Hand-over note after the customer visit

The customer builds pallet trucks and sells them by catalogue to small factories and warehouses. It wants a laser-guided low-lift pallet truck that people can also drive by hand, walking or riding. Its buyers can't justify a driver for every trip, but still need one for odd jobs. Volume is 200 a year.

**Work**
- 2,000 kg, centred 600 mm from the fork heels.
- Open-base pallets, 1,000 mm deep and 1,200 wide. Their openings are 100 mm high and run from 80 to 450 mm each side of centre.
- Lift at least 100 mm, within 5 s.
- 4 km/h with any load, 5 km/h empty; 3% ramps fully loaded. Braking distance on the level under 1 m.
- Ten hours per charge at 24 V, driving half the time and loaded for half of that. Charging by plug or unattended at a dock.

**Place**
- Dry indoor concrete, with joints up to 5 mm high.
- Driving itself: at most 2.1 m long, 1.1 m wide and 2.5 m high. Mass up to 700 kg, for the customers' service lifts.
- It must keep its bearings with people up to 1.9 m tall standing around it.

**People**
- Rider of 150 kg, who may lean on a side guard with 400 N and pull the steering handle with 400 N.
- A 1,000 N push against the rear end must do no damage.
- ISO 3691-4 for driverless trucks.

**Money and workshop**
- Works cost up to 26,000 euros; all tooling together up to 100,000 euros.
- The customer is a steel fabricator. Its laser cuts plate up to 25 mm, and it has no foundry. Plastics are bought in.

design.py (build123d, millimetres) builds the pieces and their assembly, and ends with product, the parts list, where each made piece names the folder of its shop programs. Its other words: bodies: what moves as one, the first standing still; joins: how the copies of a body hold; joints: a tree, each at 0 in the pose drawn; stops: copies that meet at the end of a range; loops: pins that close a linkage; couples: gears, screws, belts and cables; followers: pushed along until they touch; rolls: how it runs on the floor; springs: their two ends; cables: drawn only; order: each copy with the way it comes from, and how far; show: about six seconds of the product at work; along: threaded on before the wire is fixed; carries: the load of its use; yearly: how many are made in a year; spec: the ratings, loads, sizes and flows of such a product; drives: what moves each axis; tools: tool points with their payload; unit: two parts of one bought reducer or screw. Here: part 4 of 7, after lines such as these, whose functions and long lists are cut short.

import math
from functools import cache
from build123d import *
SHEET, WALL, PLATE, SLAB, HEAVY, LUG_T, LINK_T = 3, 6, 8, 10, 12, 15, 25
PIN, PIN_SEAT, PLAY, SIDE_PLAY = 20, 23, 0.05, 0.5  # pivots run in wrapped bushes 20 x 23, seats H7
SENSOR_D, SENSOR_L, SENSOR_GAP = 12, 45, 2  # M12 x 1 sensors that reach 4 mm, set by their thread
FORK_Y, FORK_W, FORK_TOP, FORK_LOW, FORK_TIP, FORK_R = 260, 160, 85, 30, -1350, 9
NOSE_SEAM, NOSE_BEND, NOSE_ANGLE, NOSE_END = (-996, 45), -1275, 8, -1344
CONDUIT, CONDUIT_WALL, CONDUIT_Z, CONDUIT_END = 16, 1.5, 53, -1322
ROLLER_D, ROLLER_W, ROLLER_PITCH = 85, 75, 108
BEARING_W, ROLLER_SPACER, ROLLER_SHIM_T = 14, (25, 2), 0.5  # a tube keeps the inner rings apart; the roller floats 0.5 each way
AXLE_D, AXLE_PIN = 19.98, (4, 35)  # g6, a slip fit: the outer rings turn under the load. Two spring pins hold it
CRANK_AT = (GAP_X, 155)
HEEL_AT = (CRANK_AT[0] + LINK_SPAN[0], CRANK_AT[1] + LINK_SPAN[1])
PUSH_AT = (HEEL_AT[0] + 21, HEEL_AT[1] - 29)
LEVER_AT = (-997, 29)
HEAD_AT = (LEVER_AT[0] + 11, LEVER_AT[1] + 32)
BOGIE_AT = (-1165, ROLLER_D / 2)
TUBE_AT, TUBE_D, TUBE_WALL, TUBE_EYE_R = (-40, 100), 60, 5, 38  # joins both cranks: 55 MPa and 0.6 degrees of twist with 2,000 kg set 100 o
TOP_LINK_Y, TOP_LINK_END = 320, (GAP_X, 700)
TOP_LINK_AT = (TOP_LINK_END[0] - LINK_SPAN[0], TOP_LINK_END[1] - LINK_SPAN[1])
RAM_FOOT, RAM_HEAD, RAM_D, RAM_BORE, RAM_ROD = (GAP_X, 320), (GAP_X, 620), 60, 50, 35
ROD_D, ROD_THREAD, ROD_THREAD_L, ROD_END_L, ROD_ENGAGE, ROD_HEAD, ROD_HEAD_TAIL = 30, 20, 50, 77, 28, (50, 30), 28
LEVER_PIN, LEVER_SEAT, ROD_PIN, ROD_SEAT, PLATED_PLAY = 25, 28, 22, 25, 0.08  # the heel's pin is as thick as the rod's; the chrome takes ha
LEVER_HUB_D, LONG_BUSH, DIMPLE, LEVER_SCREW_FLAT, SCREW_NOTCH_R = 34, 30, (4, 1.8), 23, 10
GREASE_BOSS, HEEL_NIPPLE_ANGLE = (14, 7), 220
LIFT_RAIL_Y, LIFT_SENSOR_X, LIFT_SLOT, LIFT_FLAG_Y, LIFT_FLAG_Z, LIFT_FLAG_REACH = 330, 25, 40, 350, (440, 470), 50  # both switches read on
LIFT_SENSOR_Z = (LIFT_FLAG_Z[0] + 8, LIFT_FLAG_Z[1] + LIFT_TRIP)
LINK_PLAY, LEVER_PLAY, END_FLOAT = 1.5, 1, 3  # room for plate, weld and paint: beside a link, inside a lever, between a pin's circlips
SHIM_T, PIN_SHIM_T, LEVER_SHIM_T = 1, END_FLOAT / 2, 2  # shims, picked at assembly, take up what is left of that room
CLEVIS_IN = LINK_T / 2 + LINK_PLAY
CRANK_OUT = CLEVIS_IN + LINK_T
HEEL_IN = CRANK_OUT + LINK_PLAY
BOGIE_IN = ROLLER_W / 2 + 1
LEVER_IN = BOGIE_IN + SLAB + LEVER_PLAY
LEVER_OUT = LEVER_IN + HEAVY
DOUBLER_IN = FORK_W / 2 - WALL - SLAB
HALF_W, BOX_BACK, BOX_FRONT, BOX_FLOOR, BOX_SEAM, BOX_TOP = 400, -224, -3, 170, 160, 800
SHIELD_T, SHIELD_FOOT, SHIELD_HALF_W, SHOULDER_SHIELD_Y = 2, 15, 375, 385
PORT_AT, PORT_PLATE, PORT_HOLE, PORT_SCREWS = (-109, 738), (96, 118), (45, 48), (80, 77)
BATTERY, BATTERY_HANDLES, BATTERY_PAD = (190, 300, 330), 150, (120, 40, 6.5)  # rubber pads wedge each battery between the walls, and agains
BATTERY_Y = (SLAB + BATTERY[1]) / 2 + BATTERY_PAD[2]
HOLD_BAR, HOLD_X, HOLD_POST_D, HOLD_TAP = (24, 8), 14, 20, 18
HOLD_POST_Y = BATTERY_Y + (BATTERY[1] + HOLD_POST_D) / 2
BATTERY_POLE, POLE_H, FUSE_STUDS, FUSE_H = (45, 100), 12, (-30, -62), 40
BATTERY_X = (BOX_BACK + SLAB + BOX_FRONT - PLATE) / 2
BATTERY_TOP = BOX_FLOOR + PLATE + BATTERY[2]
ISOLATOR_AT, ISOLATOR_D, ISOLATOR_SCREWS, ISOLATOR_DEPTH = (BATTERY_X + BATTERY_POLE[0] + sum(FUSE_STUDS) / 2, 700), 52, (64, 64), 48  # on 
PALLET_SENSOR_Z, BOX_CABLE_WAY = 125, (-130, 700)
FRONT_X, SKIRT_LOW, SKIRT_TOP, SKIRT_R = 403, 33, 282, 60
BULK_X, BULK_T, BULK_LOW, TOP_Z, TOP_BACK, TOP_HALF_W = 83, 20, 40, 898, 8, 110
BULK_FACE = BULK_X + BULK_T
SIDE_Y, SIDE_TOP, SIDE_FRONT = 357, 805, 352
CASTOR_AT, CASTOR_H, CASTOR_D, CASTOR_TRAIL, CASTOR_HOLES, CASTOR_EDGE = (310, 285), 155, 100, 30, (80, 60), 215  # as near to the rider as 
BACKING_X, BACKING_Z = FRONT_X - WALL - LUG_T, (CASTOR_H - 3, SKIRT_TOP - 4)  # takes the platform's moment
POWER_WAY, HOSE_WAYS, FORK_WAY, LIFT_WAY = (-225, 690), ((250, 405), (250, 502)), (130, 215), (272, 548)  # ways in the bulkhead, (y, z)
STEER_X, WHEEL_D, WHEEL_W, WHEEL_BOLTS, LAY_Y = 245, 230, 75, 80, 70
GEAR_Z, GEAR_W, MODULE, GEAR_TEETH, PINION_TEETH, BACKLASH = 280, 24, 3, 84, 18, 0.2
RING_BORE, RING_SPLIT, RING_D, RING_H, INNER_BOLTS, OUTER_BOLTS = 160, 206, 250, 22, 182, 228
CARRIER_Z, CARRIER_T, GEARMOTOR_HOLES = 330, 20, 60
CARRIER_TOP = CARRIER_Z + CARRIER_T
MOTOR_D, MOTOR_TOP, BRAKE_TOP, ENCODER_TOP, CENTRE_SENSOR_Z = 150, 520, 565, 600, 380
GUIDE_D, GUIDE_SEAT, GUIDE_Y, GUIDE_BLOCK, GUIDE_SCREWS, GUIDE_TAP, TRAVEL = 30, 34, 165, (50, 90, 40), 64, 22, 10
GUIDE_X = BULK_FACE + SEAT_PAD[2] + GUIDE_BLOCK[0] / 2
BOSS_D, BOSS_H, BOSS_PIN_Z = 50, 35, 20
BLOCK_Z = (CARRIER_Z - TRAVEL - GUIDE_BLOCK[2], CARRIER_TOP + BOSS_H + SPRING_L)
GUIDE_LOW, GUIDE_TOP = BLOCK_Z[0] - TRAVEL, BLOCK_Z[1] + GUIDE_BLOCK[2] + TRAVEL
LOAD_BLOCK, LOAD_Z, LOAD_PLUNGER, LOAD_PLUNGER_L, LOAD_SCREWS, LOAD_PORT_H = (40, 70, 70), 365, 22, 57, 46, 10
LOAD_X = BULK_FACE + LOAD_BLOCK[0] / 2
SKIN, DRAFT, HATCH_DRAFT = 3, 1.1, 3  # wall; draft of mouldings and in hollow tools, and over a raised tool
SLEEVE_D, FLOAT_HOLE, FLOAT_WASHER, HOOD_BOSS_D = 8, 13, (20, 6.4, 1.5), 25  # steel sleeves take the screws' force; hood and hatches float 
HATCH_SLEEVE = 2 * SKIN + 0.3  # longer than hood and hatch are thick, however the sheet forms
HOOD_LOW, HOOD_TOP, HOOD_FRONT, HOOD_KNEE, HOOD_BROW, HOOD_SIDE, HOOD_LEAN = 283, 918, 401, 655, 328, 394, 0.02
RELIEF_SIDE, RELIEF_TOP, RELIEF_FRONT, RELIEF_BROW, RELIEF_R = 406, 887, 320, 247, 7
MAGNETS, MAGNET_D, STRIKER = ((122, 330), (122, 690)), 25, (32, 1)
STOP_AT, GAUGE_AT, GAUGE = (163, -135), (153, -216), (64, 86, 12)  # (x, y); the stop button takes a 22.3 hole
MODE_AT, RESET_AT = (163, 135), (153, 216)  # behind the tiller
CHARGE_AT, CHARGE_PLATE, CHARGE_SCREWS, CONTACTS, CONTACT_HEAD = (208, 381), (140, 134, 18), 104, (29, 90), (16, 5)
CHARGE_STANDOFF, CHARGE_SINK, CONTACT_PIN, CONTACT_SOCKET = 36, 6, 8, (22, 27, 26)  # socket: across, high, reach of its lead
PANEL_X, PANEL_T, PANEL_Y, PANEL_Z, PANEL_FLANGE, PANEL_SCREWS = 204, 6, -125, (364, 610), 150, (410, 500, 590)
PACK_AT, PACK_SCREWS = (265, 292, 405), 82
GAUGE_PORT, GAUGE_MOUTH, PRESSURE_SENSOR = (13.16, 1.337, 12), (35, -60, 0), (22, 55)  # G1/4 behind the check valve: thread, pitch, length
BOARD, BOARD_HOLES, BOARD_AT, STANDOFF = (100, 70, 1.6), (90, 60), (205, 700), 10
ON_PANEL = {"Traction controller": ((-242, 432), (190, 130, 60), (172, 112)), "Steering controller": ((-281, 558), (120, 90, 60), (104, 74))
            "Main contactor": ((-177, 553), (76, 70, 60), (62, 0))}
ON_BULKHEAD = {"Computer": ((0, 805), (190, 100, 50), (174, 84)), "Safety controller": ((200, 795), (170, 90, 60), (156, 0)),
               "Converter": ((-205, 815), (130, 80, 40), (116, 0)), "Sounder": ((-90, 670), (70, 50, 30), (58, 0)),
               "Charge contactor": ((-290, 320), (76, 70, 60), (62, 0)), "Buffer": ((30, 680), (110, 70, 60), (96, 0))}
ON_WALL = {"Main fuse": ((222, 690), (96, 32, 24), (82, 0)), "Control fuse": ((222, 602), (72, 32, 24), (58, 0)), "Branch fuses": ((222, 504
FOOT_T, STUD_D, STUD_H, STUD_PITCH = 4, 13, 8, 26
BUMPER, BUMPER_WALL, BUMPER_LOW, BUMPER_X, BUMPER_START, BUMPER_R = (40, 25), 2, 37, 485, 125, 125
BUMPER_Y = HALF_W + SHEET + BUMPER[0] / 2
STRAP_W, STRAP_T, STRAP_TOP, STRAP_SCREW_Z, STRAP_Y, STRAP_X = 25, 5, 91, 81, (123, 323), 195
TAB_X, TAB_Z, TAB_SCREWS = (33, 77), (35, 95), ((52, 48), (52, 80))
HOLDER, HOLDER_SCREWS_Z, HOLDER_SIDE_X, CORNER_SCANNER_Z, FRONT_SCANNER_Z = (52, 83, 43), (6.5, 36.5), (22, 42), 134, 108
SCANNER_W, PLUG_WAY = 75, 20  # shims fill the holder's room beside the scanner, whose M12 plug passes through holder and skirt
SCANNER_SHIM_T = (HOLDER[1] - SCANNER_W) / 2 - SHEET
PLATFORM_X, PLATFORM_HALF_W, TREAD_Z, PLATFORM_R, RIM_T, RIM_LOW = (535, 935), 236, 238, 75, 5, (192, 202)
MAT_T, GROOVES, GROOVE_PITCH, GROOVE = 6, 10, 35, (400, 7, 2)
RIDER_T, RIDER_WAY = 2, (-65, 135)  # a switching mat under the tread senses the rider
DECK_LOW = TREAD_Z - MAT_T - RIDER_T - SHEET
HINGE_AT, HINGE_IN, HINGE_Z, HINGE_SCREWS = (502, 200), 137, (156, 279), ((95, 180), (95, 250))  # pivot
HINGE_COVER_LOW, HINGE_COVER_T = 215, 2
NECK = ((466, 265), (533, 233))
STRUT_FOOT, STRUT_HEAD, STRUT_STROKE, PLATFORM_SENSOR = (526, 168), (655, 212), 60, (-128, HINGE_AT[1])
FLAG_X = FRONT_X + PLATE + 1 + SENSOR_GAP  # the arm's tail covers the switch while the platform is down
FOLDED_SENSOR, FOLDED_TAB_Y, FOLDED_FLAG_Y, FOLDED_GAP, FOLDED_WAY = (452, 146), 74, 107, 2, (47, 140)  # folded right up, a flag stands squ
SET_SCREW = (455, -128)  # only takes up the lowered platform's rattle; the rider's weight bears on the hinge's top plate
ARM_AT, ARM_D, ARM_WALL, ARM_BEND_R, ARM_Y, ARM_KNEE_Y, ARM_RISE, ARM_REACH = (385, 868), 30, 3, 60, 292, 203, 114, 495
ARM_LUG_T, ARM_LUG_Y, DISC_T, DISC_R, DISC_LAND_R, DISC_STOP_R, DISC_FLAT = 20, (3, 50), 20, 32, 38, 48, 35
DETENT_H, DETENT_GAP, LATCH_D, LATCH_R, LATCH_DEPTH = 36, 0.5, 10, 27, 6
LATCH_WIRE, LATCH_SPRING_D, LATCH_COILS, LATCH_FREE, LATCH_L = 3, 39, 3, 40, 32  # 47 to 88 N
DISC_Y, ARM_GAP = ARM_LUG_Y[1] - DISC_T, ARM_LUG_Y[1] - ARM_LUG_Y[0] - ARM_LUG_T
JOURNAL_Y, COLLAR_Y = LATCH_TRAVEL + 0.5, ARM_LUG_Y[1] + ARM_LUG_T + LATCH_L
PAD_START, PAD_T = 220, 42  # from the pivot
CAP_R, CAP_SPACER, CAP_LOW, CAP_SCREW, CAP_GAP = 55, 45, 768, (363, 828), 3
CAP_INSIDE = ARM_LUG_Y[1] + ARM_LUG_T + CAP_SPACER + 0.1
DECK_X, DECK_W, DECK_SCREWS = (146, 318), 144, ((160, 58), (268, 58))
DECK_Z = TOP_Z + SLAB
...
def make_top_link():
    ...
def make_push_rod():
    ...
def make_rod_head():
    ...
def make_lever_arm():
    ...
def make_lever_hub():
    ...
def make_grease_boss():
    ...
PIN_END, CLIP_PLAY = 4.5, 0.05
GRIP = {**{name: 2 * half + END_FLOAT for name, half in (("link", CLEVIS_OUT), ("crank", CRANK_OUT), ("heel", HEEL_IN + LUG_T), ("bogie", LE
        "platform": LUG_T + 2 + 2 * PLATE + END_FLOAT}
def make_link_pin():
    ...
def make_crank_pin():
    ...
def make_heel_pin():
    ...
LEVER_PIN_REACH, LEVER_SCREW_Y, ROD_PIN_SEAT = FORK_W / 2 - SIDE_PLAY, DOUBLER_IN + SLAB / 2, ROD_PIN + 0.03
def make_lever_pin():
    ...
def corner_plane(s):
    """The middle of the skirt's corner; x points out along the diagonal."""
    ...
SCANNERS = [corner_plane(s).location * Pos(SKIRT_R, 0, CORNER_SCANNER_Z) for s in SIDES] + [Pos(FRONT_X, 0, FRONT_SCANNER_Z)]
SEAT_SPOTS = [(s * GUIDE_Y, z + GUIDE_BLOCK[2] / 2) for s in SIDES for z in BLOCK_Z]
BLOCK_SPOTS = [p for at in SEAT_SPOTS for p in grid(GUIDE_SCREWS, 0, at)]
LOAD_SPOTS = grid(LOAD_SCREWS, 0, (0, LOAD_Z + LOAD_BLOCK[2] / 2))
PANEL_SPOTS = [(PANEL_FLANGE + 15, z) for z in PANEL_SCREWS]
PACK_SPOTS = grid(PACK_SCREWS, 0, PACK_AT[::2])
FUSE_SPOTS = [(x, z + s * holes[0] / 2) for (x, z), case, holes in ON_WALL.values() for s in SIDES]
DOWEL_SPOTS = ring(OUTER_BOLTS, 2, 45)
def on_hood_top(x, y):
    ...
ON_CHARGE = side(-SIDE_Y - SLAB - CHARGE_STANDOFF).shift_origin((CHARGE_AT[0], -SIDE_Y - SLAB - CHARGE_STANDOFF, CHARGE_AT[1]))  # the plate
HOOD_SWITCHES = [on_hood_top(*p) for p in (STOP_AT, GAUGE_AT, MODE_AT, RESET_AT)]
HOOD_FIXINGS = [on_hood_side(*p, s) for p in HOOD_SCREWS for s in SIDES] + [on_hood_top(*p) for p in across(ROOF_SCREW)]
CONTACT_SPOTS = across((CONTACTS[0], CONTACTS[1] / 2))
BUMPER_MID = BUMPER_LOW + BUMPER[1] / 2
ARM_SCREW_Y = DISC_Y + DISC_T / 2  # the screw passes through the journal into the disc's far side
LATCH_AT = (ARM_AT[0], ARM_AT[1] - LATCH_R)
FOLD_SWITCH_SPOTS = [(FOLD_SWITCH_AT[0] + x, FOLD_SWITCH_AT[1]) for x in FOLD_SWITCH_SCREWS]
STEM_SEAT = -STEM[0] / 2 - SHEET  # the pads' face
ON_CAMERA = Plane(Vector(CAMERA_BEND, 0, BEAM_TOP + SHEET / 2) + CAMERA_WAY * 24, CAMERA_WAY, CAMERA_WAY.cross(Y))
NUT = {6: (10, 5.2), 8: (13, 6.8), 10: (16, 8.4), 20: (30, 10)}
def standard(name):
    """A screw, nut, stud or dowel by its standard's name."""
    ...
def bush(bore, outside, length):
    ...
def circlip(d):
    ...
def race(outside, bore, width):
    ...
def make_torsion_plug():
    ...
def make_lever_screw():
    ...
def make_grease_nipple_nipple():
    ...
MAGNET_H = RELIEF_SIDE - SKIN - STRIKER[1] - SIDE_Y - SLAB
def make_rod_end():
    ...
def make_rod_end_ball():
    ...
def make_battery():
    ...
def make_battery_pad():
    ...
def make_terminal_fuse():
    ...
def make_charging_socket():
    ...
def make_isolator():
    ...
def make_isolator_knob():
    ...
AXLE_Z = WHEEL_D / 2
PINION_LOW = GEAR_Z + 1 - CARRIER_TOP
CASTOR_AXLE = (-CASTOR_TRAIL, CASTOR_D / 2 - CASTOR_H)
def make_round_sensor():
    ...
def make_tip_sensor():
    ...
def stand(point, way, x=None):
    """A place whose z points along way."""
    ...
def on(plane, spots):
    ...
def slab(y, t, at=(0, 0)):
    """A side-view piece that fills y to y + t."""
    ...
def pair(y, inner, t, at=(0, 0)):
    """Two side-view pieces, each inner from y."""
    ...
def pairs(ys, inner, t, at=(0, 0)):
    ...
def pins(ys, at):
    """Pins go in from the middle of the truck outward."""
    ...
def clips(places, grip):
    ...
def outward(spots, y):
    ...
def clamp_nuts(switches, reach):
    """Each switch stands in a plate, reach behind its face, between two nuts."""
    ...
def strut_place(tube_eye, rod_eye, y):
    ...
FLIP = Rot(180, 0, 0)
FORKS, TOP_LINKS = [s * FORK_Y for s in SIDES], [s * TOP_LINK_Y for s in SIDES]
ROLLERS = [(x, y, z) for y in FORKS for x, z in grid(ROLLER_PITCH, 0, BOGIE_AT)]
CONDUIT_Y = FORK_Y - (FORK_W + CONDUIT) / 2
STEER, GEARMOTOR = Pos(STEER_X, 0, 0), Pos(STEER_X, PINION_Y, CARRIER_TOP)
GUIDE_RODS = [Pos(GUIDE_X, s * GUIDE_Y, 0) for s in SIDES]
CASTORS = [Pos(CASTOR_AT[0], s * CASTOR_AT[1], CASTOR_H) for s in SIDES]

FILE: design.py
CORNERS = [corner_plane(s).location for s in SIDES]
PORT = side(-HALF_W).location * Pos(*PORT_AT)
SCREEN = cross(SCREEN_X[0]).location * Pos(0, SCREEN_Z)
BOARD_PLACE = cross(BULK_FACE + STANDOFF).location * Pos(*BOARD_AT)
STRUT_Y = HINGE_IN + PLATE + 4
TILLER_STRUT = [(STEER_X + x, z) for x, z in (STEM_PIN, ANCHOR)]
NECK_WAY = Vector(NECK[1][0] - NECK[0][0], 0, NECK[1][1] - NECK[0][1])
THROTTLE_AT = (STEER_X + GRIP_AT[0], 0, GRIP_AT[1])
KEYS = [cross(STEER_X + HEAD_FACE[1] - 6).location * Pos(0, HORN_Z), Pos(STEER_X + BELLY_X, 0, BELLY_Z)]
DETENTS = [stand((ARM_AT[0] - DISC_LAND_R - DETENT_GAP, s * (ARM_LUG_Y[1] - ARM_GAP / 2), ARM_AT[1]), -X, Y) for s in SIDES]
ROCKERS = on(facing(STEER_X + ROCKER_X, -1), across(ROCKER_AT, axis=0))
ISOLATOR = stand((ISOLATOR_AT[0], HALF_W - PLATE, ISOLATOR_AT[1]), Y, X)
HOLD_BARS = [Pos(BATTERY_X, 0, BATTERY_TOP) * Rot(0, 0, turn) * Pos(HOLD_X, 0, 0) for turn in (180, 0)]
CRANK_PINS = pins(FORKS, CRANK_AT) + pins(FORKS, PUSH_AT)
LINK_PINS = pins(TOP_LINKS, TOP_LINK_AT) + pins(TOP_LINKS, TOP_LINK_END) + pins([0], RAM_FOOT) + pins([0], RAM_HEAD)
HINGE_PINS = outward([HINGE_AT], HINGE_IN + PLATE + (END_FLOAT - GRIP["platform"]) / 2)
TILLER_PINS = pins([0], (STEER_X, FOLD_Z))
SHIMMED = {"Pin shim": {"Link": LINK_PINS, "Crank": CRANK_PINS, "Bogie": pins(FORKS, BOGIE_AT), "Platform": HINGE_PINS},
           "Heel shim": {"Heel": pins(FORKS, HEEL_AT)}, "Tiller shim": {"Tiller": TILLER_PINS}}  # a shim lies under each of these pins' circlips
CRANK_PLATES = pairs(FORKS, CLEVIS_IN, LINK_T)
GREASE_BOSSES = [stand((LEVER_AT[0] - LEVER_HUB_D / 2, y, LEVER_AT[1]), -X) for y in FORKS]
LIFT_SWITCHES = [stand((LIFT_SENSOR_X, LIFT_FLAG_Y - SENSOR_GAP, z), -Y) for z in LIFT_SENSOR_Z]
FOLDED_SWITCH = stand((FOLDED_SENSOR[0], FOLDED_FLAG_Y - FOLDED_GAP, FOLDED_SENSOR[1]), -Y)
HATCH_FIXINGS, ROOF_FIXINGS = [p.offset(HATCH_SLEEVE - SKIN) for p in HOOD_FIXINGS[:4]], HOOD_FIXINGS[4:]
FUSE_WALL, STEM_BACK = side(-SIDE_Y - SLAB), facing(STEER_X + HEAD_FACE[-1], -1)
ROLLER_BEARINGS = [stand((x, y + s * (ROLLER_W / 2 - BEARING_W), z), Y * s, X) for x, y, z in ROLLERS for s in SIDES]
TILLER_BEARINGS = [STEER * Pos(0, 0, DECK_Z - 12), STEER * Pos(0, 0, DECK_Z - HOUSING_H + 12) * FLIP]
ROD_ENDS = [Pos(PUSH_AT[0], y, PUSH_AT[1]) for y in FORKS]
HOLDERS = [*SCANNERS[:2], SCANNERS[2] * Pos(LINK_T, 0, 0)]
HOLDER_SCREWS = on(cross(SHEET), [(0, z) for z in HOLDER_SCREWS_Z])
PLUS_POLE = Pos(BATTERY_X + BATTERY_POLE[0], BATTERY_Y + BATTERY_POLE[1], BATTERY_TOP + POLE_H)
HERE = [Location()]

AT = {
    # lift frame
    "Fork": [Pos(0, y, 0) for y in FORKS],
    **dict.fromkeys(("Near nose plate", "Near inner plate"), [Pos(0, -FORK_Y, 0)]),
    **dict.fromkeys(("Far nose plate", "Far inner plate"), [Pos(0, FORK_Y, 0)]),
    "Skid plate": pairs(FORKS, FORK_W / 2 - WALL, WALL),
    "Tip plate": on(cross(NOSE_END), [(y, 0) for y in FORKS]),
    "Doubler": pairs(FORKS, DOUBLER_IN, SLAB),
    "Conduit": on(cross(CONDUIT_END), across((CONDUIT_Y, CONDUIT_Z), axis=0)),
    "Tip sensor": [stand((CONDUIT_END, s * CONDUIT_Y, CONDUIT_Z), -X, Y) for s in SIDES],
    "Heel gusset": pair(0, FORK_Y + FORK_W / 2, WALL),
    "Box back": [cross(BOX_BACK).location],
    "Box front": [cross(BOX_FRONT - PLATE).location],
    "Box floor": [Pos(0, 0, BOX_FLOOR)],
    "Box rib": [slab(-SLAB / 2, SLAB)],
    "Box sill": pair(0, HALF_W - PLATE, PLATE),
    "Near box side": [slab(-HALF_W, PLATE)],
    "Far box side": [slab(HALF_W - PLATE, PLATE)],
    "Heel lug": pairs(FORKS, HEEL_IN, LUG_T),
    "Short lug": pairs(TOP_LINKS, CLEVIS_IN, LUG_T, TOP_LINK_END) + pair(0, CLEVIS_IN, LUG_T, RAM_HEAD) + [p * Rot(0, 0, 180) for p in pair(0, CLEVIS_IN, LUG_T, RAM_FOOT)],
    "Lift flag": [slab(LIFT_FLAG_Y, WALL)],
    "Lid ear": [on_lid(s).offset(-SKIN - WALL).location for s in SIDES],
    "Box lid": HERE,
    "Lid screw": [on_lid(s).location for s in SIDES],
    "Lid sleeve": [on_lid(s).offset(-SKIN).location for s in SIDES],
    "Port plate": [PORT],
    "Charging socket": [PORT * Pos(0, 0, -PLATE)],
    "Port screw": [PORT * Pos(*p, 2) for p in grid(*PORT_SCREWS)],
    "Battery": [Pos(BATTERY_X, s * BATTERY_Y, BOX_FLOOR + PLATE) for s in SIDES],
    "Battery post": [p * Pos(0, HOLD_POST_Y, -BATTERY[2]) for p in HOLD_BARS],
    "Battery bar": HOLD_BARS,
    "Battery pad": [stand((*p, BATTERY_TOP - BATTERY[2] / 2), way, Z.cross(way)) for s in SIDES
                    for p, way in (((BOX_BACK + SLAB, s * BATTERY_Y), X), ((BOX_FRONT - PLATE, s * BATTERY_Y), -X), ((BATTERY_X, s * SLAB / 2), Y * s))],
    "Battery screw": [p * Pos(0, HOLD_POST_Y, HOLD_BAR[1]) for p in HOLD_BARS],
    **dict.fromkeys(("Isolator", "Isolator knob"), [ISOLATOR]),
    "Isolator screw": [ISOLATOR * Pos(*p, PLATE) for p in grid(*ISOLATOR_SCREWS)],
    "Seam shield": [Pos(0, 0, HOOD_TOP)],
    "Shoulder shield": [Pos(0, s * (SHOULDER_SHIELD_Y + HALF_W) / 2, RELIEF_TOP) for s in SIDES],
    "Seam strip": pair(0, HALF_W - PLATE - SHEET, SHEET),
    "Terminal fuse": [PLUS_POLE],
    "Terminal screw": [PLUS_POLE * Pos(0, 0, FOOT_T)],
    "Pallet sensor": [stand((BOX_BACK + 1, 0, PALLET_SENSOR_Z), X)],
    # linkage
    "Crank plate": CRANK_PLATES,
    "Torsion tube": [slab(-TUBE_REACH, 2 * TUBE_REACH, TUBE_AT)],
    "Torsion plug": outward([TUBE_AT], TUBE_REACH),
    "Crank bush": pairs(FORKS, CLEVIS_IN, LINK_T, HEEL_AT),
    "Crank pin": CRANK_PINS,
    "Crank clip": clips(CRANK_PINS, GRIP["crank"]),
    "Link shim": pairs(FORKS, CLEVIS_IN - SHIM_T, SHIM_T, CRANK_AT) + [p for y in TOP_LINKS for at in (TOP_LINK_AT, TOP_LINK_END) for p in pair(y, LINK_T / 2, SHIM_T, at)],
    "Crank shim": pairs(FORKS, CRANK_OUT, SHIM_T, HEEL_AT),
    "Lever shim": pairs(FORKS, LEVER_OUT, LEVER_SHIM_T, LEVER_AT),
    **{name: [p * Pos(0, 0, -PIN_SHIM_T - CLIP_PLAY) for kind, places in kinds.items() for p in clips(places, GRIP[kind.lower()])] for name, kinds in SHIMMED.items()},
    "Top link": [slab(y - LINK_T / 2, LINK_T, TOP_LINK_AT) for y in TOP_LINKS],
    "Top link bush": [slab(y - LINK_T / 2, LINK_T, at) for y in TOP_LINKS for at in (TOP_LINK_AT, TOP_LINK_END)],
    "Lug bush": [slab(y - LINK_T / 2, LINK_T, CRANK_AT) for y in FORKS],
    "Link pin": LINK_PINS,
    "Link clip": clips(LINK_PINS, GRIP["link"]),
    "Heel pin": pins(FORKS, HEEL_AT),
    "Heel clip": clips(pins(FORKS, HEEL_AT), GRIP["heel"]),
    "Push rod": on(cross(HEAD_AT[0] + ROD_HEAD_TAIL), [(y, HEAD_AT[1]) for y in FORKS]),
    "Rod head": [slab(y - LEVER_IN + LEVER_PLAY, 2 * (LEVER_IN - LEVER_PLAY), HEAD_AT) for y in FORKS],
    "Rod bush": [stand((HEAD_AT[0], y + s * (LEVER_IN - LEVER_PLAY - LONG_BUSH), HEAD_AT[1]), Y * s) for y in FORKS for s in SIDES],
    **dict.fromkeys(("Rod end", "Rod end ball"), ROD_ENDS),
    "Rod nut": [stand(p.position - X * (ROD_END_L + NUT[20][1]), X, Y) for p in ROD_ENDS],
    "Lever arm": pairs(FORKS, LEVER_IN, HEAVY),
    "Lever hub": [slab(y - LEVER_IN, 2 * LEVER_IN, LEVER_AT) for y in FORKS],
    "Grease boss": GREASE_BOSSES,
    "Grease nipple": [p * Pos(0, 0, GREASE_BOSS[1]) for p in GREASE_BOSSES] + [stand((HEAD_AT[0] + ROD_HEAD_TAIL - ROD_HEAD[0], y, HEAD_AT[1]), -X) for y in FORKS]
                     + [p * HEEL_NIPPLE.offset(HEEL_EYE_R).location for p in CRANK_PLATES],
    "Lever pin": [stand((LEVER_AT[0], y - LEVER_PIN_REACH, LEVER_AT[1]), Y, X + Z) for y in FORKS],
    "Lever screw": [stand((LEVER_AT[0], y + s * LEVER_SCREW_Y, LEVER_AT[1]), X - Z) * Pos(0, 0, LEVER_PIN / 2 - DIMPLE[1] + 2) for y in FORKS for s in SIDES],
    "Lever bush": [stand((LEVER_AT[0], y + s * (LEVER_OUT - LONG_BUSH), LEVER_AT[1]), Y * s) for y in FORKS for s in SIDES],
    "Rod pin": [slab(y - LEVER_OUT, 2 * LEVER_OUT, HEAD_AT) for y in FORKS],
    "Bogie pin": pins(FORKS, BOGIE_AT),
    "Bogie clip": clips(pins(FORKS, BOGIE_AT), GRIP["bogie"]),
    **dict.fromkeys(("Bogie plate", "Bogie bush"), pairs(FORKS, BOGIE_IN, SLAB, BOGIE_AT)),
    "Roller axle": [slab(y - BOGIE_IN - SLAB, 2 * (BOGIE_IN + SLAB), (x, z)) for x, y, z in ROLLERS],
    "Load roller": [slab(y - ROLLER_W / 2, ROLLER_W, (x, z)) for x, y, z in ROLLERS],
    **dict.fromkeys(("Roller bearing inner", "Roller bearing outer"), ROLLER_BEARINGS),
    "Roller shim": [p * Pos(0, 0, BEARING_W) for p in ROLLER_BEARINGS],
    "Roller spacer": [slab(y + BEARING_W - ROLLER_W / 2, ROLLER_W - 2 * BEARING_W, (x, z)) for x, y, z in ROLLERS],
    "Axle spring pin": [Pos(x, y + s * (BOGIE_IN + SLAB / 2), z) for x, y, z in ROLLERS for s in SIDES],
    **dict.fromkeys(("Ram barrel", "Ram rod"), [Pos(RAM_FOOT[0], 0, RAM_FOOT[1])]),
    # drive frame
    **dict.fromkeys(("Skirt", "Power panel", "Hood", "Near hatch", "Far hatch", "Arm cap", "Bumper bar", "Safety edge", "Platform rim", "Camera bracket"), HERE),
    "Bulkhead": [cross(BULK_X).location],
    "Lift rail": [slab(LIFT_RAIL_Y, WALL)],
    "Seat pad": on(cross(BULK_FACE), SEAT_SPOTS),
    "Castor plate": [Pos(0, 0, CASTOR_H + LUG_T) * FLIP, Pos(0, 0, CASTOR_H)],
    "Backing plate": [cross(BACKING_X).location],
    "Backing gusset": pair(0, CASTOR_EDGE, PLATE),
    "Near side wall": [slab(-SIDE_Y - SLAB, SLAB)],
    "Far side wall": [slab(SIDE_Y, SLAB)],
    "Top plate": [Pos(0, 0, TOP_Z)],
    "Top gusset": pair(0, TOP_HALF_W - PLATE - 6, PLATE),
    "Long lug": pairs(TOP_LINKS, CLEVIS_IN, LUG_T, TOP_LINK_AT),
    "Crank lug": [slab(y - LINK_T / 2, LINK_T, CRANK_AT) * Rot(0, 0, 180) for y in FORKS],
    "Short boss": [p.offset(-SKIN - PLATE).location for p in HOOD_FIXINGS[:2]],
    "Long boss": [p.offset(-SKIN - LUG_T).location for p in HOOD_FIXINGS[2:]],
    "Hood screw": [p.offset(FLOAT_WASHER[2]).location for p in ROOF_FIXINGS],
    "Hatch screw": [p.offset(FLOAT_WASHER[2]).location for p in HATCH_FIXINGS],
    "Hood washer": [p.location for p in HATCH_FIXINGS + ROOF_FIXINGS],
    "Hood sleeve": [p.offset(-SKIN).location for p in ROOF_FIXINGS],
    "Hatch sleeve": [p.offset(-HATCH_SLEEVE).location for p in HATCH_FIXINGS],
    "Hatch magnet": outward(MAGNETS, SIDE_Y + SLAB),
    "Hatch striker": outward(MAGNETS, SIDE_Y + SLAB + MAGNET_H),
    "Side light": [p * Rot(0, 0, 45) for p in CORNERS],
    **dict.fromkeys(("Castor top", "Castor fork"), CASTORS),
    "Castor wheel": [p * Pos(CASTOR_AXLE[0], 0, CASTOR_AXLE[1]) for p in CASTORS],
    "Castor screw": [p * Pos(*q, -SLAB) * FLIP for p in CASTORS for q in grid(*CASTOR_HOLES)],
    # suspension, steering and drive unit
    "Carrier": [STEER * Pos(0, 0, CARRIER_Z)],
    "Rod boss": [p * Pos(0, 0, CARRIER_TOP) for p in GUIDE_RODS],
    "Boss spring pin": outward([(GUIDE_X, CARRIER_TOP + BOSS_PIN_Z)], GUIDE_Y),
    "Guide rod": [p * Pos(0, 0, GUIDE_LOW) for p in GUIDE_RODS],
    "Stop washer": [p * Pos(0, 0, GUIDE_LOW) * FLIP for p in GUIDE_RODS] + [p * Pos(0, 0, GUIDE_TOP) for p in GUIDE_RODS],
    "Preload screw": [p * Pos(0, 0, GUIDE_TOP + WALL) for p in GUIDE_RODS],
    "Stop screw": [p * Pos(0, 0, GUIDE_LOW - WALL) * FLIP for p in GUIDE_RODS],
    "Guide block": [p * Pos(0, 0, z) for z in BLOCK_Z for p in GUIDE_RODS],
    "Guide bush": [p * Pos(0, 0, z + 5) for z in BLOCK_Z for p in GUIDE_RODS],
    "Block screw": [stand((BULK_X, *p), -X) for p in BLOCK_SPOTS],
    "Suspension spring": [p * Pos(0, 0, CARRIER_TOP + BOSS_H) for p in GUIDE_RODS],
    "Load cylinder": [Pos(LOAD_X, 0, LOAD_Z)],
    "Load plunger": [Pos(LOAD_X, 0, CARRIER_TOP)],
    "Load screw": on(cross(BULK_FACE + LOAD_BLOCK[0]), LOAD_SPOTS),
    "Ring dowel": [STEER * Pos(*p, CARRIER_TOP - 30) for p in DOWEL_SPOTS],
    "Sensor tab": on(cross(STEER_X + 108), [(0, CENTRE_SENSOR_Z)]),
    "Centre switch": [stand((STEER_X + MOTOR_D / 2 + 3 + SENSOR_GAP, 0, CENTRE_SENSOR_Z), X)],
    **dict.fromkeys(("Steering gear", "Slewing inner", "Slewing outer"), [STEER * Pos(0, 0, GEAR_Z)]),
    "Inner ring screw": on(level(GEAR_Z + GEAR_W + RING_H), ring(INNER_BOLTS, 8, 22.5, (STEER_X, 0))),
    "Outer ring screw": on(level(CARRIER_TOP), ring(OUTER_BOLTS, 8, 22.5, (STEER_X, 0))),
    **dict.fromkeys(("Steering reducer", "Steering shaft", "Steering stator", "Steering rotor"), [GEARMOTOR]),
    "Gearmotor screw": [GEARMOTOR * Pos(*p, SLAB) for p in grid(GEARMOTOR_HOLES, GEARMOTOR_HOLES)],
    **dict.fromkeys(("Steering pinion", "Pinion key"), [GEARMOTOR * Pos(0, 0, PINION_LOW)]),
    "Pinion washer": [GEARMOTOR * Pos(0, 0, PINION_LOW) * FLIP],
    "Pinion screw": [GEARMOTOR * Pos(0, 0, PINION_LOW - 2) * FLIP],
    **dict.fromkeys(("Gearbox case", "Traction stator", "Traction rotor", "Traction brake", "Traction encoder"), [STEER]),
    "Gearbox layshaft": [STEER * Pos(0, LAY_Y, 0)],
    **dict.fromkeys(("Gearbox output", "Drive wheel"), [STEER * Pos(0, 0, AXLE_Z)]),
    "Wheel bolt": on(side(-2), ring(WHEEL_BOLTS, 5, 90, (STEER_X, AXLE_Z))),
    # hydraulics and electrics
    **dict.fromkeys(("Pump block", "Pump motor", "Oil tank"), [Pos(*PACK_AT)]),
    "Pump screw": [stand((x, SIDE_Y + SLAB, z), Y) for x, z in PACK_SPOTS],
    "Pressure sensor": [Pos(*PACK_AT) * stand(GAUGE_MOUTH, -Y)],
    "Panel screw": on(side(-SIDE_Y - SLAB), PANEL_SPOTS),
    **{name: on(cross(x), [unit[0]]) for x, units in ((PANEL_X, ON_PANEL), (BULK_FACE, ON_BULKHEAD)) for name, unit in units.items()},
    **{name: [FUSE_WALL.location * Pos(*unit[0]) * Rot(0, 0, 90)] for name, unit in ON_WALL.items()},
    "Fuse screw": on(FUSE_WALL.offset(FOOT_T), FUSE_SPOTS),
    "Panel unit screw": on(cross(PANEL_X + FOOT_T), [p for at, case, holes in ON_PANEL.values() for p in grid(*holes, at)]),
    "Frame unit screw": on(cross(BULK_FACE + FOOT_T), [p for at, case, holes in ON_BULKHEAD.values() for p in grid(*holes, at)]),
    "Interface board": [BOARD_PLACE],
    "Standoff": [BOARD_PLACE * Pos(*p, -STANDOFF) for p in grid(*BOARD_HOLES)],
    "Board screw": [BOARD_PLACE * Pos(*p, BOARD[2]) for p in grid(*BOARD_HOLES)],
    "Lift switch": LIFT_SWITCHES,
    "Switch nut": clamp_nuts(LIFT_SWITCHES, LIFT_FLAG_Y - SENSOR_GAP - LIFT_RAIL_Y - WALL) + clamp_nuts([FOLDED_SWITCH], FOLDED_FLAG_Y - FOLDED_GAP - FOLDED_TAB_Y - WALL),
    "Sensor nut": [stand((BOX_BACK + SLAB, 0, PALLET_SENSOR_Z), X), stand((STEER_X + 108 + WALL, 0, CENTRE_SENSOR_Z), X), stand((BACKING_X, *PLATFORM_SENSOR), -X),
                   *[p * Pos(0, 0, LINK_T) for p in DETENTS]],
    "Box grommet": on(cross(BOX_FRONT), [BOX_CABLE_WAY]),
    "Power grommet": on(cross(BULK_FACE), [POWER_WAY]),
    "Fork grommet": on(cross(BULK_FACE), [*across(FORK_WAY, axis=0), LIFT_WAY]),
    "Scanner grommet": [p * facing(-WALL - sag, -1).location * Pos(0, HOLDER[2] / 2) for p, sag in zip(SCANNERS, (1.3, 1.3, 0))],
    "Edge grommet": on(facing(FRONT_X - WALL, -1), [(0, BUMPER_MID), *[(-y, z) for y, z in (RIDER_WAY, FOLDED_WAY)]]),
    "Bumper grommet": on(facing(BUMPER_X - BUMPER[0] / 2, -1), [(0, BUMPER_MID)]),
    # on the hood
    **dict.fromkeys(("Stop switch", "Stop button"), [on_hood_top(*STOP_AT).location]),
    "Gauge": [on_hood_top(*GAUGE_AT).location],
    **dict.fromkeys(("Mode switch", "Mode key"), [on_hood_top(*MODE_AT).location]),
    "Reset button": [on_hood_top(*RESET_AT).location],
    "Ring nut": [p.offset(-SKIN).location * FLIP for p in HOOD_SWITCHES],
    "Charge plate": [ON_CHARGE.location],
    "Charge standoff": on(ON_CHARGE.offset(-CHARGE_STANDOFF), grid(CHARGE_SCREWS, 0)),
    "Contact socket": [p * Rot(0, 0, turn) for p, turn in zip(on(ON_CHARGE.offset(-CHARGE_STANDOFF), CONTACT_SPOTS), (-90, 0))],
    "Charge screw": on(ON_CHARGE.offset(CHARGE_PLATE[2] - CHARGE_SINK), grid(CHARGE_SCREWS, 0)),
    "Charge sleeve": on(ON_CHARGE, grid(CHARGE_SCREWS, 0)),
    "Charge contact": [p * FLIP for p in on(ON_CHARGE.offset(CHARGE_PLATE[2] - CONTACT_HEAD[1]), CONTACT_SPOTS)],
    # bumper and scanners
    "Front strap": on(level(0), across(*[(FRONT_X, y) for y in STRAP_Y])),

    "Side strap": [Pos(STRAP_X, s * HALF_W, 0) * Rot(0, 0, 90 * s) for s in SIDES],
    "Bumper tab": pair(0, HALF_W, SHEET),
    "Bumper plug": [stand((BUMPER_START, s * BUMPER_Y, BUMPER_MID), -X, Y) for s in SIDES],
    "Bumper screw": outward(TAB_SCREWS, HALF_W + SHEET),
    "Strap screw": outward([(STRAP_X, STRAP_SCREW_Z)], HALF_W + STRAP_T) + on(cross(FRONT_X + STRAP_T), across(*[(y, STRAP_SCREW_Z) for y in STRAP_Y], axis=0)),
    **dict.fromkeys(("Scanner holder", "Scanner"), HOLDERS),
    "Scanner spacer": [SCANNERS[2] * cross(0).location],
    "Scanner shim": [p * q for p in HOLDERS for q in pair(0, SCANNER_W / 2, SCANNER_SHIM_T, (0, HOLDER[2] / 2))],
    "Scanner visor": [p * Pos(0, 0, CORNER_SCANNER_Z + HOLDER[2]) for p in CORNERS],
    "Scanner wing": [p * Pos(0, 0, CORNER_SCANNER_Z) * turn for p in CORNERS for turn in (Rot(), Pos(0, 0, SHEET) * FLIP)],
    "Holder screw": [p * q for p in HOLDERS[:2] for q in HOLDER_SCREWS],
    "Spacer screw": [HOLDERS[2] * q for q in HOLDER_SCREWS],
    "Scanner screw": [p * q for p in HOLDERS for q in outward([(x, HOLDER[2] / 2) for x in HOLDER_SIDE_X], HOLDER[1] / 2)],
    # platform
    "Hinge back": [cross(FRONT_X).location],
    "Hinge top": [Pos(0, 0, HINGE_Z[1] - PLATE)],
    "Hinge cheek": pair(0, HINGE_IN, PLATE),
    "Inner cheek": pair(0, HINGE_IN - 2 - LUG_T - PLATE, PLATE),
    "Hinge cover": pair(0, HINGE_IN + PLATE, HINGE_COVER_T),
    "Hinge bolt": on(cross(FRONT_X + PLATE), across(*HINGE_SCREWS, axis=0)),
    "Set screw": [Pos(*SET_SCREW, HINGE_Z[1] - PLATE + 20)],
    "Set nut": [Pos(*SET_SCREW, HINGE_Z[1])],
    "Platform switch": [stand((FLAG_X - SENSOR_GAP, *PLATFORM_SENSOR), -X)],
    "Platform deck": [Pos(0, 0, DECK_LOW)],
    "Folded switch": [FOLDED_SWITCH],
    "Folded tab": [slab(FOLDED_TAB_Y, WALL)],
    "Folded flag": [slab(FOLDED_FLAG_Y, SHEET)],
    "Rider switch": [Pos(0, 0, DECK_LOW + SHEET)],
    "Mat": [Pos(0, 0, TREAD_Z - MAT_T)],
    "Platform arm": pair(0, HINGE_IN - 1 - LUG_T, LUG_T),
    "Platform bush": pair(0, HINGE_IN - 1 - LUG_T, LUG_T, HINGE_AT),
    "Platform neck": [stand((NECK[0][0], 0, NECK[0][1]), NECK_WAY.cross(Y), NECK_WAY)],
    "Strut lug": pair(0, HINGE_IN, PLATE, STRUT_HEAD),
    "Platform pin": HINGE_PINS,
    "Platform clip": clips(HINGE_PINS, GRIP["platform"]),
    **dict.fromkeys(("Platform strut tube", "Platform strut rod"), [strut_place(STRUT_HEAD, STRUT_FOOT, s * STRUT_Y) for s in SIDES]),
    "Strut pin": outward([STRUT_FOOT, STRUT_HEAD], STRUT_Y + 3.5),
    # guard arms
    **dict.fromkeys(("Near arm", "Far arm"), [Pos(ARM_AT[0], 0, ARM_AT[1])]),
    "Arm pad": [Pos(ARM_AT[0] + PAD_START, s * ARM_Y, ARM_AT[1] + ARM_RISE) for s in SIDES],
    "Arm lug": [p for y in ARM_LUG_Y for p in pair(0, y, ARM_LUG_T)],
    "Arm bush": [stand((ARM_AT[0], s * y, ARM_AT[1]), Y * s) for y in ARM_LUG_Y for s in SIDES],
    "Detent disc": pair(0, DISC_Y, DISC_T, ARM_AT),
    "Detent block": DETENTS,
    "Arm switch": [p * Pos(0, 0, 1) for p in DETENTS],
    "Arm journal": [stand((ARM_AT[0], s * JOURNAL_Y, ARM_AT[1]), Y * s, X + Z) for s in SIDES],
    "Latch spring": outward([ARM_AT], COLLAR_Y - LATCH_L),
    "Latch pin": outward([LATCH_AT], ARM_LUG_Y[1] - LATCH_DEPTH),
    "Arm screw": [stand((ARM_AT[0], s * ARM_SCREW_Y, ARM_AT[1]), X + Z) * Pos(0, 0, DISC_FLAT) for s in SIDES],
    "Cap standoff": outward([CAP_SCREW], ARM_LUG_Y[1] + ARM_LUG_T),
    "Cap screw": outward([CAP_SCREW], CAP_INSIDE + SKIN + 0.1),
    # tiller
    "Tiller deck": [STEER * Pos(0, 0, DECK_Z)],
    "Deck screw": on(level(DECK_Z + SLAB), across(*DECK_SCREWS)),
    "Tiller housing": [STEER * Pos(0, 0, DECK_Z - HOUSING_H)],
    "Housing screw": on(level(DECK_Z + SLAB - 5), ring(HOUSING_SCREWS, 4, 45, (STEER_X, 0))),
    **dict.fromkeys(("Tiller bearing inner", "Tiller bearing outer"), TILLER_BEARINGS),
    "Spindle clip": [STEER * Pos(0, 0, DECK_Z - HOUSING_H) * FLIP],
    "Angle sensor": [STEER * Pos(0, 0, DECK_Z - HOUSING_H)],
    "Angle rotor": [STEER * Pos(0, 0, DECK_Z - HOUSING_H - 26)],
    "Angle sensor screw": [stand((*p, DECK_Z - HOUSING_H - 30), -Z) for p in ring(HOUSING_SCREWS, 2, 0, (STEER_X, 0))],
    "Tiller spindle": [STEER * Pos(0, 0, SPINDLE_LOW)],
    "Tiller base": [STEER * Pos(0, 0, BASE_Z)],
    "Turn stop": [STEER * Pos(-TURN_STOP_R, 0, BASE_Z + PLATE - TURN_STOP_L)],
    "Tiller cheek": pair(0, FORK_IN, PLATE, (STEER_X, 0)),
    "Fold stop": [slab(-FORK_OUT, 2 * FORK_OUT, (STEER_X + FOLD_STOP_X, FOLD_Z))],
    "Strut anchor": pair(0, 3.5, WALL, (STEER_X, 0)),
    "Anchor pin": [slab(-10, 20, TILLER_STRUT[1])],
    "Stem pin": [slab(-STEM[1] / 2, STEM[1], TILLER_STRUT[0])],
    **dict.fromkeys(("Tiller strut tube", "Tiller strut rod"), [strut_place(*TILLER_STRUT, 0)]),
    **dict.fromkeys(("Stem cheek", "Stem bush"), pair(0, STEM[1] / 2 - SHEET - PLATE, PLATE, (STEER_X, FOLD_Z))),
    "Stem pad": on(cross(STEER_X + STEM_SEAT), [(0, z) for y, z in STEM_SCREWS]),
    "Tiller switch": [STEER * slab(-FORK_IN, FOLD_SWITCH[1], FOLD_SWITCH_AT)],
    "Switch screw": [STEER * p for p in on(side(-FORK_IN - PLATE), FOLD_SWITCH_SPOTS)],
    "Tiller pin": TILLER_PINS,
    "Tiller clip": clips(TILLER_PINS, GRIP["tiller"]),
    **dict.fromkeys(("Tiller stem", "Tiller shroud", "Front shell", "Back shell", "Head front", "Head back", "Belly button"), [STEER]),
    "Shroud standoff": [STEER * p for p in outward([SHROUD_SCREW], FORK_IN + PLATE)],
    "Shroud screw": [STEER * p for p in outward([SHROUD_SCREW], SHROUD_INSIDE + SKIN + 0.1)],
    "Stem sleeve": on(facing(STEER_X + STEM_SEAT, -1), across(*STEM_SCREWS, axis=0)),
    "Stem washer": on(STEM_BACK, across(*STEM_SCREWS, axis=0)),
    "Stem screw": on(STEM_BACK.offset(STEM_WASHER[2]), across(*STEM_SCREWS, axis=0)),
    "Cover screw": [p for s in (1, -1) for p in on(facing(STEER_X + HEAD_FACE[s] - SKIN, -1), across(*COVER_SCREWS[s], axis=0))],
    "Shell screw": on(facing(STEER_X + GRIP_AT[0] + SCREW_FLOOR, 1), across(*SHELL_SCREWS, axis=0)),
    **dict.fromkeys(("Throttle sensor", "Throttle shaft"), [Pos(*THROTTLE_AT)]),
    "Throttle sensor screw": on(STEM_BACK, grid(THROTTLE_SCREWS, 0, (0, GRIP_AT[1]))),
    "Near throttle": outward([THROTTLE_AT[::2]], HEAD_HALF_W + 1)[:1],
    "Far throttle": outward([THROTTLE_AT[::2]], HEAD_HALF_W + 1)[1:],
    "Throttle screw": outward([THROTTLE_AT[::2]], THROTTLE_REACH + SKIN),
    **dict.fromkeys(("Key switch", "Key plunger"), KEYS),
    "Horn key": [KEYS[0] * Pos(0, 0, 6 + KEY_TRAVEL)],
    "Belly pin": [stand((STEER_X + BELLY_HINGE[0], 2 - HEAD_HALF_W, BELLY_HINGE[1]), Y, X)],
    **dict.fromkeys(("Rocker switch", "Rocker"), ROCKERS),
    # pole
    "Pole": [Pos(POLE_X, 0, DECK_Z + SLAB)],
    "Pole foot": [Pos(0, 0, DECK_Z)],
    "Foot screw": on(level(DECK_Z + SLAB), across(*FOOT_SCREWS)),
    "Screen pad": [SCREEN * Pos(0, 0, -SHEET - HEAVY)],
    "Screen back": [SCREEN * Pos(0, 0, -SHEET)],
    **dict.fromkeys(("Screen case", "Panel computer", "Screen glass"), [SCREEN]),
    "Case sleeve": [SCREEN * Pos(*p, -SHEET) * FLIP for p in grid(*SCREEN_SCREWS)],
    "Case screw": [SCREEN * Pos(*p, -SHEET - CASE_SLEEVE[2]) * FLIP for p in grid(*SCREEN_SCREWS)],
    "Screen screw": [SCREEN * Pos(*p, -SHEET) * FLIP for p in grid(*PANEL_PC_SCREWS)],
    "Head beam": [Pos(0, 0, POLE_TOP + BEAM[1] / 2)],
    "Beam plug": [stand((BEAM_X[0], 0, POLE_TOP + BEAM[1] / 2), -X, Y)],
    "Beam pad": [Pos(POLE_X + POLE / 2, 0, POLE_TOP - PLATE)],
    "Beam screw": outward([(BEAM_CLIP[0], POLE_TOP + BEAM[1] / 2 + BEAM_CLIP[1])], BEAM[0] / 2),
    "Head plate": [Pos(0, 0, BEAM_TOP)],
    "Head screw": on(level(BEAM_TOP + PLATE), across(*BEAM_SCREWS)),
    "Level stud": on(level(BEAM_TOP + 60), STUDS),
    "Level nut": on(level(LEVEL_Z - NUT[6][1]), STUDS) + on(level(LEVEL_TOP), STUDS),
    "Level plate": [Pos(0, 0, LEVEL_Z)],
    "Antenna grommet": on(level(LEVEL_TOP), [ANTENNA_WAY]),
    "Lidar guard": [Pos(0, 0, LEVEL_TOP)],
    "Antenna tab": on(cross(HEAD_X - HEAD_PLATE / 2 + 1), [(0, ANTENNA_Z)]),
    "Antenna": [stand((HEAD_X - HEAD_PLATE / 2 + 1, 0, ANTENNA_Z), -X)],
    "Lidar": [Pos(LIDAR_X, 0, LEVEL_TOP)],
    "Lidar window": [Pos(LIDAR_X - 3, 0, LEVEL_TOP + LIDAR[2])],
    "Lidar cap": [Pos(LIDAR_X - 3, 0, LEVEL_TOP + LIDAR[2] + LIDAR_WINDOW[2])],
    "Lidar screw": [stand((*p, LEVEL_Z), -Z) for p in [*grid(*LIDAR_SCREWS, (LIDAR_X, 0)), *POSTS]],
    "Roof post": on(level(LEVEL_TOP), POSTS),
    "Lidar roof": [Pos(0, 0, ROOF_Z)],
    "Roof screw": on(level(ROOF_Z + ROOF_T), POSTS),
    "Bracket screw": on(level(BEAM_TOP + SHEET), CAMERA_SCREWS),
    "Camera": [ON_CAMERA.offset(-SHEET / 2).location],
    "Camera screw": on(ON_CAMERA.offset(SHEET / 2), across((0, 22))),
}

# Screws in metal are set with medium thread-locker; terminals and levelling nuts are not.
HARDWARE = {
    "Lid screw": "ISO7380 M6x10", "Port screw": "ISO7380 M5x16", "Battery screw": "ISO4762 M8x20", "Rod nut": "ISO4035 M20x1.5", "Hood screw": "ISO7380 M6x16",
    "Castor screw": "ISO4762 M8x25", "Stop screw": "ISO4762 M10x25", "Block screw": "ISO4762 M10x45", "Inner ring screw": "ISO4762 M8x60", "Outer ring screw": "ISO4762 M8x35",
    "Gearmotor screw": "ISO4762 M6x25", "Pinion screw": "ISO4762 M8x20", "Wheel bolt": "ISO4017 M10x25", "Pump screw": "ISO4762 M10x25", "Panel screw": "ISO7380 M6x16",
    "Hatch screw": "ISO4762 M6x16", "Fuse screw": "ISO4762 M5x12", "Spacer screw": "ISO7380 M5x35", "Set screw": "ISO4762 M6x20", "Set nut": "ISO4032 M6",
    "Panel unit screw": "ISO4762 M5x10", "Frame unit screw": "ISO4762 M5x12", "Board screw": "ISO4762 M3x6", "Charge screw": "ISO4762 M6x20", "Isolator screw": "ISO7380 M5x16", "Load screw": "ISO4762 M10x55",
    "Preload screw": "ISO4017 M10x50", "Ring dowel": "ISO2338 8x30", "Latch pin": "ISO2338 10x26", "Bumper screw": "ISO7380 M6x10", "Holder screw": "ISO7380 M5x10", "Scanner screw": "ISO7380 M4x12",
    "Hinge bolt": "ISO4017 M10x30", "Strap screw": "ISO7380 M6x12", "Arm screw": "ISO4762 M10x60", "Cap screw": "ISO7380 M5x10", "Deck screw": "ISO7380 M8x20",
    "Housing screw": "ISO4762 M5x16", "Angle sensor screw": "ISO4762 M4x40", "Switch screw": "ISO4762 M3x12", "Anchor pin": "ISO2338 6x20",
    "Shroud screw": "ISO7380 M5x10", "Stem screw": "ISO7380 M5x12", "Cover screw": "TAPPING 4.2x16", "Shell screw": "TAPPING 4.2x16", "Throttle screw": "ISO7380 M4x10", "Foot screw": "ISO7380 M8x20",
    "Case screw": "TAPPING 4.2x50", "Screen screw": "ISO7380 M4x10", "Head screw": "ISO4762 M6x12", "Level stud": "ROD M6x60", "Level nut": "ISO4032 M6",
    "Lidar screw": "ISO4762 M5x12", "Roof screw": "ISO7380 M5x16", "Bracket screw": "ISO7380 M4x8", "Beam screw": "ISO7380 M4x8", "Camera screw": "ISO7380 M4x8",
    "Terminal screw": "ISO4017 M8x16", "Throttle sensor screw": "ISO7380 M4x10",
}
LINED_BUSHES = {"Platform bush": (PIN, PIN_SEAT, LUG_T), "Top link bush": (PIN, PIN_SEAT, LINK_T), "Lug bush": (PIN, PIN_SEAT, LINK_T), "Bogie bush": (PIN, PIN_SEAT, SLAB),
                "Guide bush": (GUIDE_D, GUIDE_SEAT, 30), "Arm bush": (ARM_D, GUIDE_SEAT, ARM_LUG_T), "Stem bush": (FOLD_PIN, FOLD_PIN + 2, PLATE)}
GREASED_BUSHES = {"Crank bush": (ROD_PIN, ROD_SEAT, LINK_T), "Rod bush": (ROD_PIN, ROD_SEAT, LONG_BUSH), "Lever bush": (LEVER_PIN, LEVER_SEAT, LONG_BUSH)}
BUSHES = {**LINED_BUSHES, **GREASED_BUSHES}
CIRCLIPS = {"Link clip": PIN, "Crank clip": PIN, "Heel clip": ROD_PIN, "Bogie clip": PIN, "Platform clip": PIN, "Tiller clip": FOLD_PIN, "Spindle clip": SPINDLE_D}
SHIMS = {"Link shim": (28, PIN, SHIM_T), "Pin shim": (28, PIN, PIN_SHIM_T), "Roller shim": (28, PIN, ROLLER_SHIM_T), "Crank shim": (32, ROD_PIN, SHIM_T),
         "Heel shim": (32, ROD_PIN, PIN_SHIM_T), "Lever shim": (35, LEVER_PIN, LEVER_SHIM_T), "Tiller shim": (18, FOLD_PIN, PIN_SHIM_T)}  # outside, bore, thickness
STANDOFFS = {"Standoff": (3, STANDOFF), "Cap standoff": (5, CAP_SPACER), "Shroud standoff": (5, SHROUD_SPACER), "Charge standoff": (6, CHARGE_STANDOFF)}
SLEEVES = {**{name: (SLEEVE_D, 6.2, length) for name, length in (("Hood sleeve", SKIN), ("Hatch sleeve", HATCH_SLEEVE), ("Lid sleeve", SKIN), ("Charge sleeve", CHARGE_PLATE[2] - CHARGE_SINK))},
           "Stem sleeve": (*STEM_SLEEVE, STEM_SEAT - HEAD_FACE[-1]), "Case sleeve": CASE_SLEEVE}
GROMMETS = {"Box grommet": (60, PLATE), "Power grommet": (60, BULK_T), "Fork grommet": (30, BULK_T), "Scanner grommet": (PLUG_WAY, WALL), "Edge grommet": (9, WALL),
            "Bumper grommet": (8, BUMPER_WALL), "Antenna grommet": (8, LEVEL_T)}
SPRING_PINS = {"Boss spring pin": (8, 50), "Axle spring pin": AXLE_PIN}


def placed(name, piece):
    return [place * piece for place in AT[name]]


if __name__ == "__main__":
    assembly = Compound(children=[
        *placed("Fork", make_fork()),  # Fork
        *placed("Near nose plate", make_near_nose_plate()),  # Near nose plate
        *placed("Far nose plate", make_far_nose_plate()),  # Far nose plate
        *placed("Near inner plate", make_near_inner_plate()),  # Near inner plate
        *placed("Far inner plate", make_far_inner_plate()),  # Far inner plate
        *placed("Skid plate", make_skid_plate()),  # Skid plate
        *placed("Tip plate", make_tip_plate()),  # Tip plate
        *placed("Doubler", make_doubler()),  # Doubler
        *placed("Conduit", make_conduit()),  # Conduit
        *placed("Tip sensor", make_tip_sensor()),  # Tip sensor
        *placed("Heel gusset", make_heel_gusset()),  # Heel gusset
        *placed("Box back", make_box_back()),  # Box back
        *placed("Box front", make_box_front()),  # Box front
        *placed("Box floor", make_box_floor()),  # Box floor
        *placed("Box rib", make_box_rib()),  # Box rib
        *placed("Box sill", make_box_sill()),  # Box sill
        *placed("Near box side", make_near_box_side()),  # Near box side
        *placed("Far box side", make_far_box_side()),  # Far box side
        *placed("Heel lug", make_heel_lug()),  # Heel lug
        *placed("Short lug", make_short_lug()),  # Short lug
        *placed("Lift flag", make_lift_flag()),  # Lift flag
        *placed("Lid ear", make_lid_ear()),  # Lid ear
        *placed("Seam shield", make_seam_shield()),  # Seam shield
        *placed("Shoulder shield", make_shoulder_shield()),  # Shoulder shield
        *placed("Seam strip", make_seam_strip()),  # Seam strip
        *placed("Box lid", make_box_lid()),  # Box lid
        *placed("Lid screw", standard(HARDWARE["Lid screw"])),  # Lid screw
        *placed("Lid sleeve", race(*SLEEVES["Lid sleeve"])),  # Lid sleeve
        *placed("Port plate", make_port_plate()),  # Port plate
        *placed("Charging socket", make_charging_socket()),  # Charging socket
        *placed("Port screw", standard(HARDWARE["Port screw"])),  # Port screw
        *placed("Battery", make_battery()),  # Battery
        *placed("Battery pad", make_battery_pad()),  # Battery pad
        *placed("Battery post", make_battery_post()),  # Battery post
        *placed("Battery bar", make_battery_bar()),  # Battery bar
        *placed("Battery screw", standard(HARDWARE["Battery screw"])),  # Battery screw
        *placed("Terminal fuse", make_terminal_fuse()),  # Terminal fuse
        *placed("Terminal screw", standard(HARDWARE["Terminal screw"])),  # Terminal screw
        *placed("Isolator", make_isolator()),  # Isolator
        *placed("Isolator knob", make_isolator_knob()),  # Isolator knob
        *placed("Isolator screw", standard(HARDWARE["Isolator screw"])),  # Isolator screw
        *placed("Pallet sensor", make_round_sensor()),  # Pallet sensor
        *placed("Crank plate", make_crank_plate()),  # Crank plate
        *placed("Torsion tube", make_torsion_tube()),  # Torsion tube
        *placed("Torsion plug", make_torsion_plug()),  # Torsion plug
        *placed("Crank bush", bush(*BUSHES["Crank bush"])),  # Crank bush
        *placed("Crank pin", make_crank_pin()),  # Crank pin
        *placed("Crank clip", circlip(CIRCLIPS["Crank clip"])),  # Crank clip
        *placed("Link shim", race(*SHIMS["Link shim"])),  # Link shim
        *placed("Crank shim", race(*SHIMS["Crank shim"])),  # Crank shim
        *placed("Lever shim", race(*SHIMS["Lever shim"])),  # Lever shim
        *placed("Pin shim", race(*SHIMS["Pin shim"])),  # Pin shim
        *placed("Heel shim", race(*SHIMS["Heel shim"])),  # Heel shim
        *placed("Top link", make_top_link()),  # Top link
        *placed("Top link bush", bush(*BUSHES["Top link bush"])),  # Top link bush
        *placed("Lug bush", bush(*BUSHES["Lug bush"])),  # Lug bush
        *placed("Link pin", make_link_pin()),  # Link pin
        *placed("Link clip", circlip(CIRCLIPS["Link clip"])),  # Link clip
        *placed("Heel pin", make_heel_pin()),  # Heel pin
        *placed("Heel clip", circlip(CIRCLIPS["Heel clip"])),  # Heel clip
        *placed("Push rod", make_push_rod()),  # Push rod
        *placed("Rod head", make_rod_head()),  # Rod head
        *placed("Rod bush", bush(*BUSHES["Rod bush"])),  # Rod bush
        *placed("Rod end", make_rod_end()),  # Rod end
        *placed("Rod end ball", make_rod_end_ball()),  # Rod end ball
        *placed("Rod nut", standard(HARDWARE["Rod nut"])),  # Rod nut
        *placed("Lever arm", make_lever_arm()),  # Lever arm
        *placed("Lever hub", make_lever_hub()),  # Lever hub
        *placed("Grease boss", make_grease_boss()),  # Grease boss
        *placed("Grease nipple", make_grease_nipple_nipple()),  # Grease nipple
        *placed("Lever pin", make_lever_pin()),  # Lever pin
        *placed("Lever screw", make_lever_screw()),  # Lever screw
        *placed("Lever bush", bush(*BUSHES["Lever bush"])),  # Lever bush
